Kick-off: battery backup module for our RAID controller card

When a server loses power, the card's write cache loses whatever hasn't reached the disks. Server builders want a battery module that keeps the cache alive from Friday evening to Monday morning. We plan 50,000 a year, at a factory cost of about 18 dollars.

**Duty**
- Supply a cache drawing 60 mW for 60 hours from a new battery.
- Recharge within 8 hours, taking at most 3 W from the card's 12 V.
- Work in air of 10 to 40 °C.
- Stay within its outline as the battery ages; allow for swelling of 8% of its thickness.

**Fit**
- At most 60 x 85 mm and 60 g. PCI Express allows 14.47 mm above the card.
- The card is 1.57 mm thick, with three clearance holes for M2 screws driven from its back at 0.2 N m. Looking at the module's connector face, with the lower right hole as datum, the second is 53.5 mm up; the third is 47 mm left and 54.7 mm up.
- The card's 2 x 10 plug, at 0.8 mm pitch, is centred 8.7 mm left and 1.9 mm up. It mates at a height of 6 mm and takes up to 20 N to plug or pull.
- Some customers mount the module elsewhere in the chassis, on a 20-way cable at 1.25 mm pitch. Its plug takes 25 N to push in.

**Safety and service**
- Housing and battery-insulation plastics to UL 94 V-0.
- A technician changes the module with a screwdriver, with the server off and the card out.
- Recyclers must be able to open it with hand tools.

We are an electronics assembler with a small plastics shop. Our moulds can't have side slides, and final assembly is by hand.

# The design

**What the weekend and the card demand**

The cache needs 60 mW x 60 h = 3.6 Wh. With converter losses, I estimate 18.5 mA from a 3.7 V cell, plus 0.4 mA for gauge and logic. That is 18.9 mA x 60 h = 1,134 mAh.

The mechanical cases are 20 N on the stacking connector, in both directions, 25 N along the board from the cable plug, and 0.2 N m on each screw. Height is the tightest limit: the mated connector takes 6 mm of the 14.47 mm.

**Decisions**

1. **One flat lithium-ion cell.** Capacitors lose at once: 3.6 Wh is 13 kJ, and a 100 F, 2.7 V capacitor holds 0.36 kJ, so 36 would be needed. A cylindrical cell 18 mm across is too tall. I choose a catalogue cell of 4.5 x 42 x 59 mm, 1,500 mAh and 28 g. A 1,200 mAh cell would meet the target only while nearly new. A second cell would take the module from 49 to 77 g, over the mass limit. The cell is a type that may be charged at 0 to 55 °C, which leaves room for warming in 40 °C air.

2. **Cell behind the board, away from the card.** Side by side, cell and board would be 42 + 50.6 = 92.6 mm wide; end to end, about 130 mm long. Neither fits 60 x 85 mm. Putting the cell in the 6 mm gap to the card would leave only 1.5 mm there for insulation, swelling and a housing, and would force parts onto both sides of the board, since the stacking connector must stay on the card's side. So the board faces the card, with all its parts on that side, and the cell lies flat behind it.

3. **Three metal posts on the board set the height.** Moulded bosses would put M2 threads in plastic and add the case's tolerance to the connector's mated height. Instead, three tinned brass posts, 3.5 mm across and 6 mm high, are soldered into the board, so post length sets that height. Round ears widen the ring of board outside each post hole from 0.65 to 1.0 mm. An M2 x 4 screw puts 4 - 1.57 = 2.43 mm into the post; a 3 mm screw would give only 1.43 mm.

4. **Foam takes up the stack's tolerances.** The stack is floor and label 1.2, squeezed foam 1.0, cell 4.5, spacer 0.25, insulator 0.15, board 1.2 and posts 6.0, or 14.3 mm. Only 0.17 mm is spare, so cell thickness mustn't count. The foam presses the board up against four hooks in the case. The overall height then depends mainly on two sizes: 8.3 mm from the case's underside to its hooks, and 6 mm of post. The foam also bows the floor outwards, and time and heat add to that.

5. **Open frames let the cell swell.** Foam pad and spacer are both 40 x 58 mm frames with a 4 mm rim. They bear near the can's edges and leave 1.0 mm free below the middle and 0.25 mm above. Swelling of 8% is 0.36 mm, or 0.18 mm a face. The pad presses with 720 mm² x 10 kPa = 7 N.

6. **A snap-in plastic tray.** A steel tray only 0.5 mm thick would weigh about 22 g against 8 g, for 63 g in all, and would put metal beside the board's edges. I use flame-retardant PC-ABS with 1.3 mm walls. A glued or welded housing couldn't be opened cleanly. The hooks overlap the board by 0.4 mm and sit on the long walls, where a technician's grip presses them inwards. As a plain cantilever, the wall strains by 1.5 x 1.3 x 0.4 / 7.1² = 1.5% as the board passes.

7. **Ribs take the plugging force.** The 20 N exceeds the foam's 7 N, so the board moves. After 0.15 mm the insulated board meets the nearest of four ribs, which also locate the cell sideways with 0.3 mm of play.

8. **A film for a lid.** A moulded lid needs a second mould and takes height from the gap to the card. The cost aim decides for a die-cut polycarbonate film, 0.2 mm thick, with four adhesive flaps. It leaves 2.8 mm over the board, for capacitors of 2.7 mm. One window clears the stacking connector and one a tall inductor.

9. **The cable header sits on a tongue.** The tongue runs 11.6 mm from the board's end, out through one end wall, and is 31 mm wide for a 29.2 mm header, so a side-entry plug reaches it without an opening in the film. When 25 N pushes the board inwards, it meets the opposite wall after 0.2 mm.

10. **Charge at 0.5 A.** With a charger about 80% efficient, 4.2 V x 0.5 A / 0.8 = 2.6 W. At 0.6 A it would take 3.15 W, over the limit.

11. **A drain that works before opening.** A charged cell can catch fire if a recycler shorts or bends it. Two bare pads on the tongue's underside are therefore wired straight to the cell's tabs, the plus pad through a 100 ohm resistor beside its tab, so they work even if the electronics have failed, and grounded metal that touches the plus pad can't short the cell. A wire soldered across them draws 3.7 / 100 = 37 mA and empties a full cell in 1,500 / 37 = 41 h; the resistor gives off at most 0.18 W. The label tells the recycler to bridge the pads and wait two days before opening. A stray short there in service draws at most 42 mA, but flattens the battery, so the pads need a peel-off V-0 cover, which isn't in the model yet. Like the board's other copper and small parts, pads and resistor aren't drawn.

**How each piece is made**

- **Case:** injection moulded, 0.5° of draft. A window through the floor under each hook lets a fixed blade of the mould form the hook's underside, so no slides are needed. The same windows let a recycler's blade free the hooks.
- **Film, insulator, spacer, pad, label:** cut with steel-rule dies, which are cheap and ask for plain outlines. The film is cut flat and folded on the case. The label is cut from the same 0.15 mm polycarbonate as the insulator, because a plain polyester label would carry no V-0 rating.
- **Posts:** 150,000 a year, turned and tapped from bar, then tumbled and tinned.
- **Cell tabs:** 100,000 a year, stamped from 0.15 mm nickel-silver strip in a progressive die. One shape serves both poles.
- **Board:** FR4, 1.2 mm, parts placed and reflowed on one side.
- **Bought:** cell, both connectors, thermistor, M2 screws with a nylon locking patch, polyimide tape, staking adhesive.

**Order of assembly**

1. Reflow the parts, connectors and posts; test the board.
2. Solder on the tabs and the thermistor's lead while the cell is still absent.
3. Stick the insulator and spacer under the board, stick the cell to the spacer and weld the tabs to it.
4. Glue the thermistor to the cell; add the adhesive dab and the tape.
5. Stick the foam pad into the case and press the pack down until the hooks catch.
6. Lay the film on, wipe its flaps down, and stick the label over the floor windows.
7. Park the screws in the posts, their heads 0.8 mm clear, and test the module.

**Check against the brief**

| Target | Verdict |
|---|---|
| 60 h at 60 mW | To be tested. 1,500 / 18.9 = 79 h from full; about 75 h from the point where charging restarts |
| Recharge in 8 h | To be tested; about 4 h estimated |
| 3 W at most | To be tested; 2.6 W estimated |
| 10 to 40 °C | To be tested; cell rated to charge at 0 to 55 °C |
| Swelling of 8% | Met if it swells evenly: 0.18 mm a face, with 0.25 mm free on the tighter side. All on that side, 0.36 mm would push the cell 0.11 mm into the foam; its maker must say how it swells |
| 60 x 85 mm | Met: 53.6 x 74.7 mm |
| 14.47 mm above the card | To be tested: 14.3 mm at nominal sizes, which leaves 0.17 mm for the tolerances of case, posts and solder and the floor's bow. Their sum must be worked out before release; if it is over, the pad must press less or the case be lower |
| 60 g | Met: 49 g as drawn, plus a few grams of small parts on the board |
| Holes, plug and cable | Met: from the datum post, the others are 53.5 mm up, and 47 mm left and 54.7 mm up; the socket is 8.7 mm left and 1.9 mm up, mated at 6 mm; the header has 20 contacts at 1.25 mm |
| 20 N and 25 N at the connectors | To be tested |
| 0.2 N m on the screws | To be tested; the solder should bear about 0.4 N m |
| UL 94 V-0 | Met for case, film, insulator, spacer and label, if the grades bought hold V-0 at these thicknesses; missed by the foam; not shown for the tape and the cell's end plate, whose makers must be asked |
| Change with a screwdriver | To be tested: three screws, then a 20 N pull that the hooks must hold |
| Opens with hand tools | To be tested |
| No side slides | Met: the floor windows form the hooks, and all else opens straight up or down |
| Final assembly by hand | To be tested: the push that snaps the pack in isn't worked out |
| 18 dollars | Not costed; it decides the film lid. Parts, tools and labour must be priced before release |

**Trade-offs I accept**

- An aged cell holds the cache for less time. From the restart point, 60 h needs about 80% of rated capacity.
- The film insulates but doesn't seal.
- The screws aren't captive and can be dropped during a change.

**To change before release**

None of these changes is in the model yet: it still has the unrated foam, and lacks an adhesive that lets go without force and a cover for the drain pads.

- The foam carries no V-0 rating. It must change to a V-0 grade, and a new foam may press harder than 7 N. A grade has to be found that holds V-0 at 1.5 mm, and its pressure measured when squeezed by a third; above 10 kPa the pad needs less area, or hooks and floor carry more.
- The cell is welded and stuck to the board, so a recycler must cut the tabs and peel it off. Shorted or bent while charged, it can catch fire: it can be drained first, but still needs an adhesive that lets go without force. Strips that release when stretched are the likely way. Their pull tabs need a place within reach, and a trial must show that they hold, and still release, after years of warmth.
- The drain pads are bare, so a stray short can flatten the battery. They need a peel-off V-0 cover, and the label must tell the recycler to remove it first.

design.py (build123d, millimetres) builds the pieces and their assembly, and ends with product, the parts list, where each made piece names the folder of its shop programs.

FILE: design.py
"""Battery backup module for a RAID controller, lying on its case with the board side up."""
from math import radians, tan

from build123d import *


# Case
CASE_W, CASE_L, CASE_H, CASE_R = 53.6, 64.6, 11.1, 1
WALL, FLOOR, DRAFT, INNER_R, FOOT_R = 1.3, 1.2, 0.5, 0.35, 0.4
SEAM = 5  # foot of the recesses for the film's flaps, where the mould parts
CHEEK_X, CHEEK_OUT = 7.4, 3.1  # the two fins that guard the board's tongue are a full wall thick
RIB_T, RIB_PLAY, RIB_Y = 1.1, 0.3, (-21, 21)  # locate the cell, and stop the insulated board 0.15 below the hooks
HOOK_W, HOOK_OUT, HOOK_LAND, HOOK_Y = 5, 0.6, 0.4, (-9, 9)  # the long walls give 0.4 as the board passes
HOOK_WINDOW, SHUT_OFF = 1.2, 3  # the mould's way to a hook's underside, and a blade's to release it
LABEL_W, LABEL_L, LABEL_T, LABEL_R, LABEL_PLAY = 52.2, 58, 0.15, 2, 0.1  # covers the hooks' windows; same sheet as the insulator
PLAY = 0.2

# Cell and what beds it
CELL_W, CELL_L, CELL_T, CELL_R, CELL_Y = 42, 59, 4.5, 1, 0.3
TERMINAL_W, TERMINAL_H, TERMINAL_OUT = 6, 3, 0.4  # in the cell's insulating end plate
FRAME_W, FRAME_L, FRAME_RIM = 40, 58, 4  # pad and spacer are open in the middle, where both faces of the cell swell
PAD_T, PAD_SQUEEZE = 1.5, 0.5  # soft foam, 10 kPa at this squeeze: 7 N, close to the walls
SPACER_T, SHEET_R = 0.25, 1
INSULATOR_T, INSULATOR_LAP = 0.15, 0.8  # stands out beyond the cell
CELL_Z = FLOOR + PAD_T - PAD_SQUEEZE
CELL_FRONT = CELL_Y - CELL_L / 2

# Board
BOARD_T, BOARD_R = 1.2, 0.5
BOARD_W, BOARD_L = CASE_W - 2 * (WALL + PLAY), CASE_L - 2 * (WALL + PLAY)
BOARD_Z = CELL_Z + CELL_T + SPACER_T + INSULATOR_T
BOARD_TOP = BOARD_Z + BOARD_T  # 2.8 under the film, for capacitors of 2.7
STOP_Z = BOARD_Z - RIB_PLAY
TONGUE_W, TONGUE_OUT = 31, 11.6
TONGUE_X = (TONGUE_W - BOARD_W) / 2
NOTCH_X, NOTCH_W, NOTCH_DEEP = -3, 23.4, 1.7  # lets the tabs and the thermistor's lead pass

# Posts and screws: ISO metric M2 x 0.4, for a controller card 1.57 thick.
# On its posts the module stands 14.3 off the card; PCI Express CEM allows 14.47.
POST_X = 23.5
POSTS = [(-POST_X, 30), (POST_X, 28.8), (POST_X, -24.7)]
POST_D, POST_H, POST_EDGE = 3.5, 6, 0.2
# Spigot, shoulder and fillet are reflowed into a plated hole and a pasted land: about 0.4 N m, against 0.2 on the screw.
SPIGOT_D, SPIGOT_L, POST_HOLE, POST_LAND = 2.2, 2, 2.3, 4.6
EAR_R, EAR_PLAY = 2.15, 0.15  # the board bulges round each post, into a hollow of the wall
THREAD, PITCH, THREAD_DEEP, DRILL_DEEP = 2, 0.4, 4.6, 5.3
HEAD_D, HEAD_H, HEAD_R, PARKED = 3.8, 0.8, 0.2, 0.8
SCREW_L = 4
CROSS_L, CROSS_W, CROSS_DEEP = 2.3, 0.55, 1.2

# Cable header: 20 contacts at 1.25, side entry, polarised
CONTACTS, CONTACT_W, LEAD_T, NAIL_T = 20, 0.3, 0.2, 0.25
HEADER_AT = (TONGUE_X, 36.3)  # middle of its back
HEADER_W, HEADER_L, HEADER_H, HEADER_PITCH, HEADER_LEAD = 29.2, 5.6, 2.4, 1.25, 1.3
ROOF_W, ROOF_BACK = 25, 1
HEADER_NAIL_L, HEADER_NAIL_Y, METAL_H, SLIT_DEEP = 2.6, 4.1, 2, 0.6
MOUTH_W, MOUTH_H, MOUTH_DEEP, PIN_TIP = 26, 1.6, 4, 4.1
KEYWAY = 0.7  # in both lower corners of the mouth, for the plug's ribs
HEADER_PINS = [((CONTACTS - 1) / 2 - k) * HEADER_PITCH for k in range(CONTACTS)]

# Stacking connector: board-to-board socket, 2 x 10 contacts at 0.8, mated height 6
SOCKET_AT = (14.8, -22.8)
SOCKET_W, SOCKET_L, SOCKET_H, SOCKET_PITCH, SOCKET_LEAD = 4.8, 13.4, 3.8, 0.8, 3.2
WELL_W, WELL_L, KEY_L = 3.6, 10.4, 0.7
ISLAND_W, ISLAND_L, ISLAND_EDGE = 2, 7.8, 0.2
WELL_FLOOR, CONTACT_H = 1, 3.3
SOCKET_NAIL_W, SOCKET_NAIL_H, SOCKET_NAIL_IN, SOCKET_NAIL_FOOT = 1.4, 3, 0.8, 1.3
SOCKET_PINS = [((CONTACTS / 2 - 1) / 2 - k) * SOCKET_PITCH for k in range(CONTACTS // 2)]

# Film, laid on flat; its adhesive flaps are then wiped down. The folds are plain, without perforations
FILM_T, FILM_R, FILM_TONGUE, POST_NOTCH = 0.2, 0.2, 34.2, 4.4
FILM_W, FILM_L = CASE_W - 2 * (FILM_T + FILM_R), CASE_L - 2 * (FILM_T + FILM_R)  # between the folds
FLAP_DROP = CASE_H - SEAM - PLAY
FLAPS = [((0, -FILM_L / 2), (0, -1), 49), ((FILM_W / 2, 2), (1, 0), 48),  # middle of the fold, way out, length
         ((16.4, FILM_L / 2), (0, 1), 16), ((-FILM_W / 2, -1.2), (-1, 0), 57)]
INDUCTOR_AT = (-3.4, -1.9)
WINDOWS = [(INDUCTOR_AT, 6.4, 6.1), (SOCKET_AT, 6.8, 15.2)]  # the inductor's has room for the die's scatter
WINDOW_R = 0.5

# Cell tabs, thermistor, tape
TAB_X = (-10.5, 3.8)  # minus, plus
TAB_W, TAB_T, TAB_R, TAB_FOOT = 6, 0.15, 0.2, 3.3
TAB_DROP, TAB_HOLE, TAB_HOLE_DOWN = 5.6, 1.5, 1.5
TAB_Y = CELL_FRONT - TERMINAL_OUT
BEAD_D, BEAD_L, BEAD_X, BEAD_Z = 1.2, 3, 7.7, 2.8
WIRE_D = 0.4
WIRE_RUN = [((6.4, -29), (-1, 1)), ((1.3, -25.8), (-3, 1)), ((-2.4, -25), (-1, 0)), ((-7.4, -27.7), (0, -1)), ((-6, -28.7), (1, 0))]  # place, way
THERMISTOR_PADS = [(-4.6, -28), (-2, -28)]
DAB_AT, DAB_W, DAB_L, DAB_H = (-3.2, -27.9), 5.4, 2.4, 0.9
TAPE_X, TAPE_W, TAPE_T = 4.3, 7, 0.06
TAPE_RUN = [(-18.4, 0), (-19.6, 0), (-21.2, 1.3), (-25, 1.3), (-27, 0.7), (-29.6, 0.7)]  # y, height over the board

ON_FLOOR = (Align.CENTER, Align.CENTER, Align.MIN)


def fold_plane(middle, out, z):
    """Section through a fold of the film: x points out over the wall, y up from the rim."""
    return Plane((*middle, z), x_dir=(*out, 0), z_dir=(out[1], -out[0], 0))


def hook_windows():
    """The four passages through the floor in which the mould reaches the hooks."""
    inner = CASE_W / 2 - WALL - (CASE_H - BOARD_TOP) * tan(radians(DRAFT))
    with BuildPart() as windows:
        for side in (-1, 1):
            for y in HOOK_Y:
                for z in (BOARD_TOP, 0):
                    lean, shut = ((BOARD_TOP - z) * tan(radians(a)) for a in (DRAFT, SHUT_OFF))
                    with BuildSketch(Plane.XY.offset(z)), Locations((side * (inner + (lean - shut - HOOK_WINDOW) / 2), y)):
                        Rectangle(HOOK_WINDOW + lean + shut, HOOK_W + 2 * shut)
                loft()
    return windows.part


def make_case():
    inner_w, inner_l = CASE_W - 2 * WALL, CASE_L - 2 * WALL
    windows = hook_windows()
    with BuildPart() as pocket:
        with BuildSketch(Plane.XY.offset(CASE_H)):
            RectangleRounded(inner_w, inner_l, BOARD_R)
        extrude(amount=FLOOR - CASE_H)
        draft(pocket.faces().filter_by(Axis.Z, reverse=True), Plane.XY.offset(CASE_H), -DRAFT)
        # ribs
        with BuildSketch(Plane.XY.offset(STOP_Z)):
            with Locations([(side * inner_w / 2, y) for side in (-1, 1) for y in RIB_Y]):
                SlotOverall(inner_w - CELL_W - 2 * RIB_PLAY, RIB_T)
        extrude(amount=-STOP_Z, taper=-DRAFT, mode=Mode.SUBTRACT)
        fillet(pocket.edges().group_by(Axis.Z)[0], INNER_R)
    with BuildPart() as case:
        with BuildSketch(Plane.XY.offset(SEAM)) as outline:
            Rectangle(CASE_W, CASE_L)
            fillet(outline.vertices().filter_by(lambda v: v.X > 0 or v.Y < 0), CASE_R)
            with Locations((-CASE_W / 2 + WALL / 2, CASE_L / 2), (CHEEK_X - WALL / 2, CASE_L / 2)):
                Rectangle(WALL, CHEEK_OUT, align=(Align.CENTER, Align.MIN))
        extrude(amount=SEAM, taper=DRAFT)
        mirror(about=Plane.XY.offset(SEAM), mode=Mode.REPLACE)
        extrude(outline.sketch, CASE_H - SEAM, taper=DRAFT)
        fillet(case.edges().group_by(Axis.Z)[0], FOOT_R)
        add(pocket.part, mode=Mode.SUBTRACT)
        # opening for the tongue, and a notch in its sill for a post's spigot
        left = WALL - (CASE_W + PLAY) / 2
        for z, right in ((STOP_Z, CHEEK_X - WALL + PLAY / 2), (BOARD_TOP - SPIGOT_L - 2 * RIB_PLAY, POST_D / 2 - POST_X)):
            with BuildSketch(Plane.XY.offset(z)), Locations(((left + right) / 2, CASE_L / 2)):
                Rectangle(right - left, 2 * (CHEEK_OUT + PLAY))
            extrude(amount=CASE_H, taper=-DRAFT, mode=Mode.SUBTRACT)
        # hollows for the board's ears
        with BuildSketch(Plane.XY.offset(STOP_Z)), Locations(POSTS):
            Circle(EAR_R + EAR_PLAY)
        extrude(amount=CASE_H, taper=-DRAFT, mode=Mode.SUBTRACT)
        # hooks, with a long lead-in
        for side in (-1, 1):
            for y in HOOK_Y:
                with BuildSketch(Plane((side * inner_w / 2, y, BOARD_TOP), x_dir=(side, 0, 0), z_dir=(0, -side, 0))):
                    rise = CASE_H - BOARD_TOP
                    Polygon((-HOOK_OUT, 0), (PLAY, 0), (PLAY, rise), (0, rise), (-HOOK_OUT, HOOK_LAND), align=None)
                extrude(amount=HOOK_W / 2, both=True)
        add(windows, mode=Mode.SUBTRACT)
        # recesses for the film's flaps
        for middle, out, length in FLAPS:
            drop = CASE_H - SEAM
            top = FILM_R - drop * tan(radians(DRAFT))
            with BuildSketch(fold_plane(middle, out, CASE_H)):
                Polygon((FILM_R, -drop), (WALL, -drop), (WALL, 0), (top - FILM_R / 2, 0), (top, -FILM_R / 2), align=None)
            extrude(amount=length / 2 + PLAY, both=True, mode=Mode.SUBTRACT)
        # recess for the label
        with BuildSketch():
            RectangleRounded(LABEL_W + 2 * LABEL_PLAY, LABEL_L + 2 * LABEL_PLAY, LABEL_R)
        extrude(amount=LABEL_T, mode=Mode.SUBTRACT)
    return case.part


def board_outline():
    with BuildSketch() as outline:
        Rectangle(BOARD_W, BOARD_L)
        with Locations((TONGUE_X, BOARD_L / 2)):
            Rectangle(TONGUE_W, 2 * TONGUE_OUT)
        with Locations((NOTCH_X, -BOARD_L / 2)):
            Rectangle(NOTCH_W, 2 * NOTCH_DEEP, mode=Mode.SUBTRACT)
        with Locations(POSTS):
            Circle(EAR_R)
        fillet(outline.vertices(), BOARD_R)
    return outline.sketch


def make_board():
    outline = board_outline()
    with BuildPart() as board:
        extrude(outline, BOARD_T)
        with Locations(POSTS):
            Hole(POST_HOLE / 2)
    return board.part


def film_face():
    """The flat middle of the film, between its folds."""
    with BuildSketch() as face:
        Rectangle(FILM_W, FILM_L)
        with Locations((-FILM_W / 2, 0)):
            Rectangle(FILM_W / 2 + CHEEK_X - WALL, FILM_TONGUE, align=Align.MIN)
        for x, y in POSTS:
            with Locations((x + (POST_NOTCH if x > 0 else -POST_NOTCH) / 2, y)):
                SlotCenterToCenter(POST_NOTCH, POST_NOTCH, mode=Mode.SUBTRACT)
        for at, w, l in WINDOWS:
            with Locations(at):
                RectangleRounded(w, l, WINDOW_R, mode=Mode.SUBTRACT)
    return face.sketch


def make_film():
    face = film_face()
    with BuildPart() as film:
        extrude(face, FILM_T)
        for middle, out, length in FLAPS:
            with BuildSketch(fold_plane(middle, out, 0)), Locations((0, -FILM_R)):
                Circle(FILM_R + FILM_T)
                Circle(FILM_R, mode=Mode.SUBTRACT)
                Rectangle(FLAP_DROP, FLAP_DROP, align=Align.MIN, mode=Mode.INTERSECT)
                with Locations((FILM_R, 0)):
                    Rectangle(FILM_T, FLAP_DROP - FILM_R, align=(Align.MIN, Align.MAX))
            extrude(amount=length / 2, both=True)
    return film.part


def make_post():
    core = THREAD - PITCH
    with BuildPart() as post:
        Cylinder(POST_D / 2, POST_H, align=ON_FLOOR)
        chamfer(post.edges().sort_by(Axis.Z)[-1], POST_EDGE)
        with BuildSketch():
            Circle(SPIGOT_D / 2)
        extrude(amount=-SPIGOT_L)
        chamfer(post.edges().sort_by(Axis.Z)[0], POST_EDGE)
        with BuildSketch(Plane.XZ.shift_origin((0, 0, POST_H))):
            Polygon((0, 0), (0, -DRILL_DEEP - core / 2 / tan(radians(59))), (core / 2, -DRILL_DEEP), (core / 2, -THREAD_DEEP),
                    (THREAD / 2, -THREAD_DEEP), (THREAD / 2, -POST_EDGE), (THREAD / 2 + POST_EDGE, 0), align=None)
        revolve(axis=Axis.Z, mode=Mode.SUBTRACT)
    return post.part


def make_tab():
    """Origin: where the inner faces of foot and leg meet."""
    with BuildPart() as tab:
        with BuildSketch(Plane.YZ) as section:
            Polygon((0, 0), (TAB_FOOT, 0), (TAB_FOOT, TAB_T), (-TAB_T, TAB_T), (-TAB_T, -TAB_DROP), (0, -TAB_DROP), align=None)
            fillet(section.vertices().sort_by_distance((0, 0, 0))[0], TAB_R)
            fillet(section.vertices().sort_by_distance((-TAB_T, TAB_T, 0))[0], TAB_R + TAB_T)
        extrude(amount=TAB_W / 2, both=True)
        with BuildSketch(Plane.XZ), Locations((0, -TAB_HOLE_DOWN)):
            Circle(TAB_HOLE / 2)
        extrude(amount=TAB_T, mode=Mode.SUBTRACT)
    return tab.part


def make_insulator():
    with BuildPart() as insulator:
        with BuildSketch():
            RectangleRounded(CELL_W + 2 * INSULATOR_LAP, CELL_L + 2 * INSULATOR_LAP, SHEET_R)
            with Locations((NOTCH_X, -CELL_L / 2 - PLAY)):  # lets the tabs and the thermistor's lead pass
                Rectangle(NOTCH_W, INSULATOR_LAP, align=(Align.CENTER, Align.MAX), mode=Mode.SUBTRACT)
        extrude(amount=INSULATOR_T)
    return insulator.part


def frame(thickness):
    with BuildPart() as sheet:
        with BuildSketch():
            RectangleRounded(FRAME_W, FRAME_L, SHEET_R)
            RectangleRounded(FRAME_W - 2 * FRAME_RIM, FRAME_L - 2 * FRAME_RIM, SHEET_R, mode=Mode.SUBTRACT)
        extrude(amount=thickness)
    return sheet.part


def make_pad():
    return frame(PAD_T)


def make_spacer():
    return frame(SPACER_T)


def make_label():
    with BuildPart() as label:
        with BuildSketch():
            RectangleRounded(LABEL_W, LABEL_L, LABEL_R)
        extrude(amount=LABEL_T)
    return label.part


# Bought parts

def make_cell():
    with BuildPart() as cell:
        Box(CELL_W, CELL_L, CELL_T, align=ON_FLOOR)
        fillet(cell.edges().filter_by(Axis.Y), CELL_R)
        with Locations([(x, -CELL_L / 2, CELL_T / 2) for x in TAB_X]):
            Box(TERMINAL_W, 2 * TERMINAL_OUT, TERMINAL_H)
    return cell.part


def make_screw():
    with BuildPart() as screw:
        Cylinder(HEAD_D / 2, HEAD_H, align=ON_FLOOR)
        with BuildSketch():
            Circle(THREAD / 2)
        extrude(amount=-SCREW_L)
        chamfer(screw.edges().sort_by(Axis.Z)[0], PITCH / 2)
        fillet(screw.edges().sort_by(Axis.Z)[-1], HEAD_R)
        for plane in (Plane.XZ, Plane.YZ):
            with BuildSketch(plane.shift_origin((0, 0, HEAD_H))):
                Polygon((-CROSS_L / 2, 0), (-CROSS_W / 2, -CROSS_DEEP), (CROSS_W / 2, -CROSS_DEEP), (CROSS_L / 2, 0), align=None)
            extrude(amount=CROSS_W / 2, both=True, mode=Mode.SUBTRACT)
    return screw.part


def make_header_contact():
    low, high = (HEADER_H - CONTACT_W) / 2, (HEADER_H + CONTACT_W) / 2
    with BuildPart() as contact:
        with BuildSketch(Plane.YZ):
            Polygon((-HEADER_LEAD, 0), (SLIT_DEEP, 0), (SLIT_DEEP, low), (PIN_TIP, low), (PIN_TIP, high), (SLIT_DEEP, high),
                    (SLIT_DEEP, METAL_H), (0, METAL_H), (0, 2 * LEAD_T), (-HEADER_LEAD, 2 * LEAD_T), align=None)
        extrude(amount=CONTACT_W / 2, both=True)
    return contact.part


def make_header_nail():
    with BuildPart() as nail:
        Box(NAIL_T, HEADER_NAIL_L, METAL_H, align=ON_FLOOR)
    return nail.part


def make_header():
    contact = make_header_contact()
    with BuildPart() as header:
        Box(HEADER_W, HEADER_L, HEADER_H, align=(Align.CENTER, Align.MIN, Align.MIN))
        with Locations((0, HEADER_L, HEADER_H / 2)):
            Box(MOUTH_W, 2 * MOUTH_DEEP, MOUTH_H, mode=Mode.SUBTRACT)
            Box(ROOF_W, 2 * ROOF_BACK, HEADER_H, align=ON_FLOOR, mode=Mode.SUBTRACT)
        with Locations((0, HEADER_L, (HEADER_H - MOUTH_H) / 2)):
            Box(MOUTH_W + 2 * KEYWAY, 2 * MOUTH_DEEP, KEYWAY, align=ON_FLOOR, mode=Mode.SUBTRACT)
        with Locations([(side * HEADER_W / 2, HEADER_NAIL_Y) for side in (-1, 1)]):
            Box(2 * NAIL_T, HEADER_NAIL_L, HEADER_H, align=ON_FLOOR, mode=Mode.SUBTRACT)
        with Locations([(x, 0) for x in HEADER_PINS]):
            Box(2 * CONTACT_W, 2 * SLIT_DEEP, HEADER_H, align=ON_FLOOR, mode=Mode.SUBTRACT)
            add(contact, mode=Mode.SUBTRACT)
    return header.part


def make_socket_contact():
    x = ISLAND_W / 2
    with BuildPart() as contact:
        with BuildSketch(Plane.XZ):
            Polygon((x, 0), (SOCKET_LEAD, 0), (SOCKET_LEAD, LEAD_T), (x + LEAD_T, LEAD_T), (x + LEAD_T, WELL_FLOOR),
                    (x + 2 * LEAD_T, WELL_FLOOR), (x + LEAD_T, CONTACT_H - 2 * LEAD_T), (x, CONTACT_H), align=None)
        extrude(amount=CONTACT_W / 2, both=True)
    return contact.part


def make_socket_nail():
    with BuildPart() as nail:
        with BuildSketch(Plane.YZ):
            Rectangle(SOCKET_NAIL_FOOT, NAIL_T, align=Align.MIN)
            Rectangle(NAIL_T, SOCKET_NAIL_H, align=Align.MIN)
        extrude(amount=SOCKET_NAIL_W / 2, both=True)
    return nail.part


def make_socket():
    contact = make_socket_contact()
    with BuildPart() as socket:
        Box(SOCKET_W, SOCKET_L, SOCKET_H, align=ON_FLOOR)
        with BuildSketch(Plane.XY.offset(WELL_FLOOR)):
            Rectangle(WELL_W, WELL_L)
            Rectangle(ISLAND_W, ISLAND_L, mode=Mode.SUBTRACT)
            with Locations([(-WELL_W / 4, side * (WELL_L - KEY_L) / 2) for side in (-1, 1)]):  # keys
                Rectangle(WELL_W / 2, KEY_L, mode=Mode.SUBTRACT)
        extrude(amount=SOCKET_H, mode=Mode.SUBTRACT)
        chamfer(socket.faces().group_by(Axis.Z)[-1].sort_by(SortBy.AREA)[0].edges(), ISLAND_EDGE)
        with Locations([(0, side * SOCKET_L / 2) for side in (-1, 1)]):
            Box(SOCKET_NAIL_W + PLAY, 2 * SOCKET_NAIL_IN, SOCKET_H, align=ON_FLOOR, mode=Mode.SUBTRACT)
        with Locations([Location((0, y), turn) for turn in (0, 180) for y in SOCKET_PINS]):
            add(contact, mode=Mode.SUBTRACT)
    return socket.part


def make_thermistor():
    with BuildPart() as bead:
        Cylinder(BEAD_D / 2, BEAD_L, align=ON_FLOOR)
        fillet(bead.edges().sort_by(Axis.Z)[0], BEAD_D / 3)
    return bead.part


def make_dab():
    with BuildPart() as dab:
        with BuildSketch():
            SlotOverall(DAB_W, DAB_L)
        extrude(amount=DAB_H)
        fillet(dab.edges().group_by(Axis.Z)[-1], DAB_L / 3)
    return dab.part


def make_tape():
    with BuildPart() as tape:
        with BuildSketch(Plane.YZ):
            Polygon(*TAPE_RUN, *[(y, z + TAPE_T) for y, z in reversed(TAPE_RUN)], align=None)
        extrude(amount=TAPE_W / 2, both=True)
    return tape.part

def thermistor_wire(k):
    """One of the two wires: from the bead up over the board's edge, and round in an arc to its pad."""
    aside, y = (k - 0.5) * WIRE_D, CELL_FRONT - BEAD_D / 2
    run = [((BEAD_X + aside, y, z), (0, 0, 1)) for z in (BEAD_Z + BEAD_L, BOARD_Z + BOARD_T / 2)]
    for at, way in WIRE_RUN:
        place = Vector(*at, BOARD_TOP + TAB_T + WIRE_D / 2) + Vector(way[1], -way[0]).normalized() * aside
        run.append((tuple(place), (*way, 0)))
    run.append(((*THERMISTOR_PADS[k], BOARD_TOP + WIRE_D / 2), (3, 1, 0)))
    return {"d": WIRE_D, "finish": "black plastic", "through": [["module", at, way] for at, way in run]}


if __name__ == "__main__":
    post, screw, tab = make_post(), make_screw(), make_tab()
    header_contact, header_nail = make_header_contact(), make_header_nail()
    socket_contact, socket_nail = make_socket_contact(), make_socket_nail()
    header_at, socket_at = Pos(*HEADER_AT, BOARD_TOP), Pos(*SOCKET_AT, BOARD_TOP)

    assembly = Compound(children=[
        Pos(0, 0, 0) * make_case(),  # Case-1
        Pos(0, 0, 0) * make_label(),  # Label-1
        Pos(0, CELL_Y, FLOOR) * make_pad(),  # Foam pad-1
        Pos(0, CELL_Y, CELL_Z) * make_cell(),  # Cell-1
        Pos(0, CELL_Y, CELL_Z + CELL_T) * make_spacer(),  # Cell spacer-1
        Pos(0, CELL_Y, BOARD_Z - INSULATOR_T) * make_insulator(),  # Insulator-1
        Pos(0, 0, BOARD_Z) * make_board(),  # Board-1
        Pos(0, 0, CASE_H) * make_film(),  # Cover film-1
        *[Pos(x, TAB_Y, BOARD_TOP) * tab for x in TAB_X],  # Cell tab
        *[Pos(x, y, BOARD_TOP) * post for x, y in POSTS],  # Post
        *[Pos(x, y, BOARD_TOP + POST_H + PARKED) * screw for x, y in POSTS],  # Screw
        header_at * make_header(),  # Cable header-1
        *[header_at * Pos(x, 0) * header_contact for x in HEADER_PINS],  # Header contact
        *[header_at * Pos(side * (HEADER_W - NAIL_T) / 2, HEADER_NAIL_Y) * header_nail for side in (-1, 1)],  # Header nail
        socket_at * make_socket(),  # Stacking connector-1
        *[socket_at * Location((0, y), turn) * socket_contact for y in SOCKET_PINS for turn in (0, 180)],  # Connector contact
        *[socket_at * Rot(Z=turn) * Pos(0, SOCKET_L / 2 - SOCKET_NAIL_IN) * socket_nail for turn in (0, 180)],  # Connector nail
        Pos(BEAD_X, CELL_FRONT - BEAD_D / 2, BEAD_Z) * make_thermistor(),  # Thermistor-1
        Pos(*DAB_AT, BOARD_TOP) * make_dab(),  # Adhesive dab-1
        Pos(TAPE_X, 0, BOARD_TOP) * make_tape(),  # Tape-1
    ])

    def copies(name, count):
        return [f"{name}-{k + 1}" for k in range(count)]

    HEADER = "wire-to-board header, 20 contacts at 1.25, side entry, polarised, 1 A a contact"
    SOCKET = "board-to-board socket, 2 x 10 contacts at 0.8, gold on the mating faces, 0.5 A a contact"
    header_metal = copies("Header contact", CONTACTS) + copies("Header nail", 2)
    socket_metal = copies("Connector contact", CONTACTS) + copies("Connector nail", 2)
    posts, screws, tabs = copies("Post", 3), copies("Screw", 3), copies("Cell tab", 2)
    UP, DOWN, FRONT = [0, 0, 1], [0, 0, -1], [0, -1, 0]
    product = {
        "name": "RAID controller battery backup module",
        "yearly": 50000,
        "part_of": "RAID controller card",
        "pieces": {
            "Case": {"folder": "case", "material": "PC-ABS V0", "finish": "black plastic"},
            "Board": {"folder": "board", "material": "FR4", "finish": "black plastic"},  # black solder mask
            "Cover film": {"folder": "cover_film", "material": "PC V0", "finish": "clear", "flexible": True, "set": True},
            "Post": {"folder": "post", "material": "brass C360", "finish": "tin",
                     "threads": [{"male": False, "d": THREAD, "pitch": PITCH, "from": [0, 0, POST_H], "to": [0, 0, POST_H - THREAD_DEEP]}]},
            "Cell tab": {"folder": "cell_tab", "material": "nickel silver", "finish": "nickel"},
            "Insulator": {"folder": "insulator", "material": "PC V0", "finish": "white plastic"},
            "Cell spacer": {"folder": "cell_spacer", "material": "PC V0", "finish": "white plastic"},
            "Foam pad": {"folder": "foam_pad", "material": "foam", "finish": "foam"},
            "Label": {"folder": "label", "material": "PC V0", "finish": "white plastic"},
            "Cell": {"bought": "lithium-ion prismatic cell 4.5 x 42 x 59 with insulating end plate, 3.7 V 1500 mAh 5.6 Wh, charge 0 to 55 C",
                     "finish": "aluminium", "grams": 28},
            "Screw": {"bought": "wafer head screw M2x4, cross recess, nickel-plated, nylon locking patch", "material": "steel", "finish": "nickel", "grams": 0.15,
                      "threads": [{"male": True, "d": THREAD, "pitch": PITCH, "from": [0, 0, 0], "to": [0, 0, -SCREW_L]}]},
            "Cable header": {"bought": HEADER, "material": "PA6-GF30 V0", "finish": "#dcd8b8 plastic", "grams": 0.4},
            "Header contact": {"bought": HEADER, "material": "phosphor bronze", "finish": "tin"},
            "Header nail": {"bought": HEADER, "material": "brass C260", "finish": "tin"},
            "Stacking connector": {"bought": SOCKET, "material": "PPS-GF40", "finish": "#cfc4b0 plastic", "grams": 0.3},
            "Connector contact": {"bought": SOCKET, "material": "phosphor bronze", "finish": "tin"},
            "Connector nail": {"bought": SOCKET, "material": "brass C260", "finish": "tin"},
            "Thermistor": {"bought": "NTC thermistor 10k B3380, epoxy bead with insulated leads", "finish": "black plastic", "grams": 0.01},
            "Adhesive dab": {"bought": "electronics staking adhesive, one dab", "finish": "#b8a17c plastic", "grams": 0.02},
            "Tape": {"bought": "polyimide tape 7 wide", "finish": "#c9a410 plastic", "grams": 0.01, "flexible": True},  # see-through amber
        },
        "bodies": {"module": ["Case-1"]},
        "joins": [
            *[[copy, "Board-1", "solder"] for copy in posts + tabs + header_metal + socket_metal],
            *[[copy, "Cell-1", "weld"] for copy in tabs],
            # tape, film, insulator, spacer, pad and label are self-adhesive; the adhesive is not drawn as a layer
            ["Insulator-1", "Board-1", "glue"], ["Cell spacer-1", "Insulator-1", "glue"], ["Cell-1", "Cell spacer-1", "glue"],
            ["Thermistor-1", "Cell-1", "glue"], ["Adhesive dab-1", "Board-1", "glue"], ["Tape-1", "Board-1", "glue"], ["Foam pad-1", "Case-1", "glue"],
            ["Board-1", "Case-1", "snap"], ["Cover film-1", "Case-1", "glue"], ["Label-1", "Case-1", "glue"],
        ],
        "cables": [thermistor_wire(0), thermistor_wire(1)],
        "order": [
            {"group": "pack", "steps": [
                {"put": ["Board-1"]},
                {"put": ["Cable header-1", *header_metal], "from": UP, "travel": 10},
                {"put": ["Stacking connector-1", *socket_metal], "from": UP, "travel": 10},
                {"put": posts, "from": UP, "travel": 10},
                {"put": tabs, "from": UP, "travel": 10},  # tabs and thermistor lead are soldered before the cell is there
                {"put": ["Insulator-1"], "from": DOWN, "travel": 10},
                {"put": ["Cell spacer-1"], "from": DOWN, "travel": 10},
                {"put": ["Cell-1"], "from": DOWN, "travel": 10},  # is laid against the tabs, which are then welded to it
                {"put": ["Thermistor-1"], "from": FRONT, "travel": 10},
                {"put": ["Adhesive dab-1"], "from": UP, "travel": 10},  # is dispensed, and cures in place
                {"put": ["Tape-1"], "from": UP, "travel": 10}]},
            {"put": ["Case-1"]},
            {"put": ["Foam pad-1"], "from": UP, "travel": 15},
            {"put": ["@pack"], "from": UP, "travel": 15},
            {"put": ["Cover film-1"], "from": UP, "travel": 15},
            {"put": ["Label-1"], "from": DOWN, "travel": 10},
            {"put": screws, "from": UP, "travel": 10},  # parked; in service they pass through the card
        ],
        "spec": {
            "size": [CASE_W, CASE_L / 2 + BOARD_L / 2 + TONGUE_OUT, BOARD_TOP + POST_H + PARKED + HEAD_H], "grams": 49,
            "volts": 12, "watts": 2.6,  # while charging
            # A cache of 60 mW (40 mA at 1.5 V, 33 at 1.8 V) takes 18.5 mA from the cell, gauge and logic 0.4 mA:
            # 79 hours from a full cell, 75 from the point at which it is topped up
            "run_hours": 72,
            "loads": [{"on": "Stacking connector-1", "newtons": 20, "way": DOWN}, {"on": "Cable header-1", "newtons": 25, "way": FRONT}],
            "mates": [["Post-1", "M2"]],
            "swap": {"pull": DOWN, "grip": "Case-1", "tools": True, "undo": screws},
            "amps": {tab: 0.5 for tab in tabs},
        },
    }
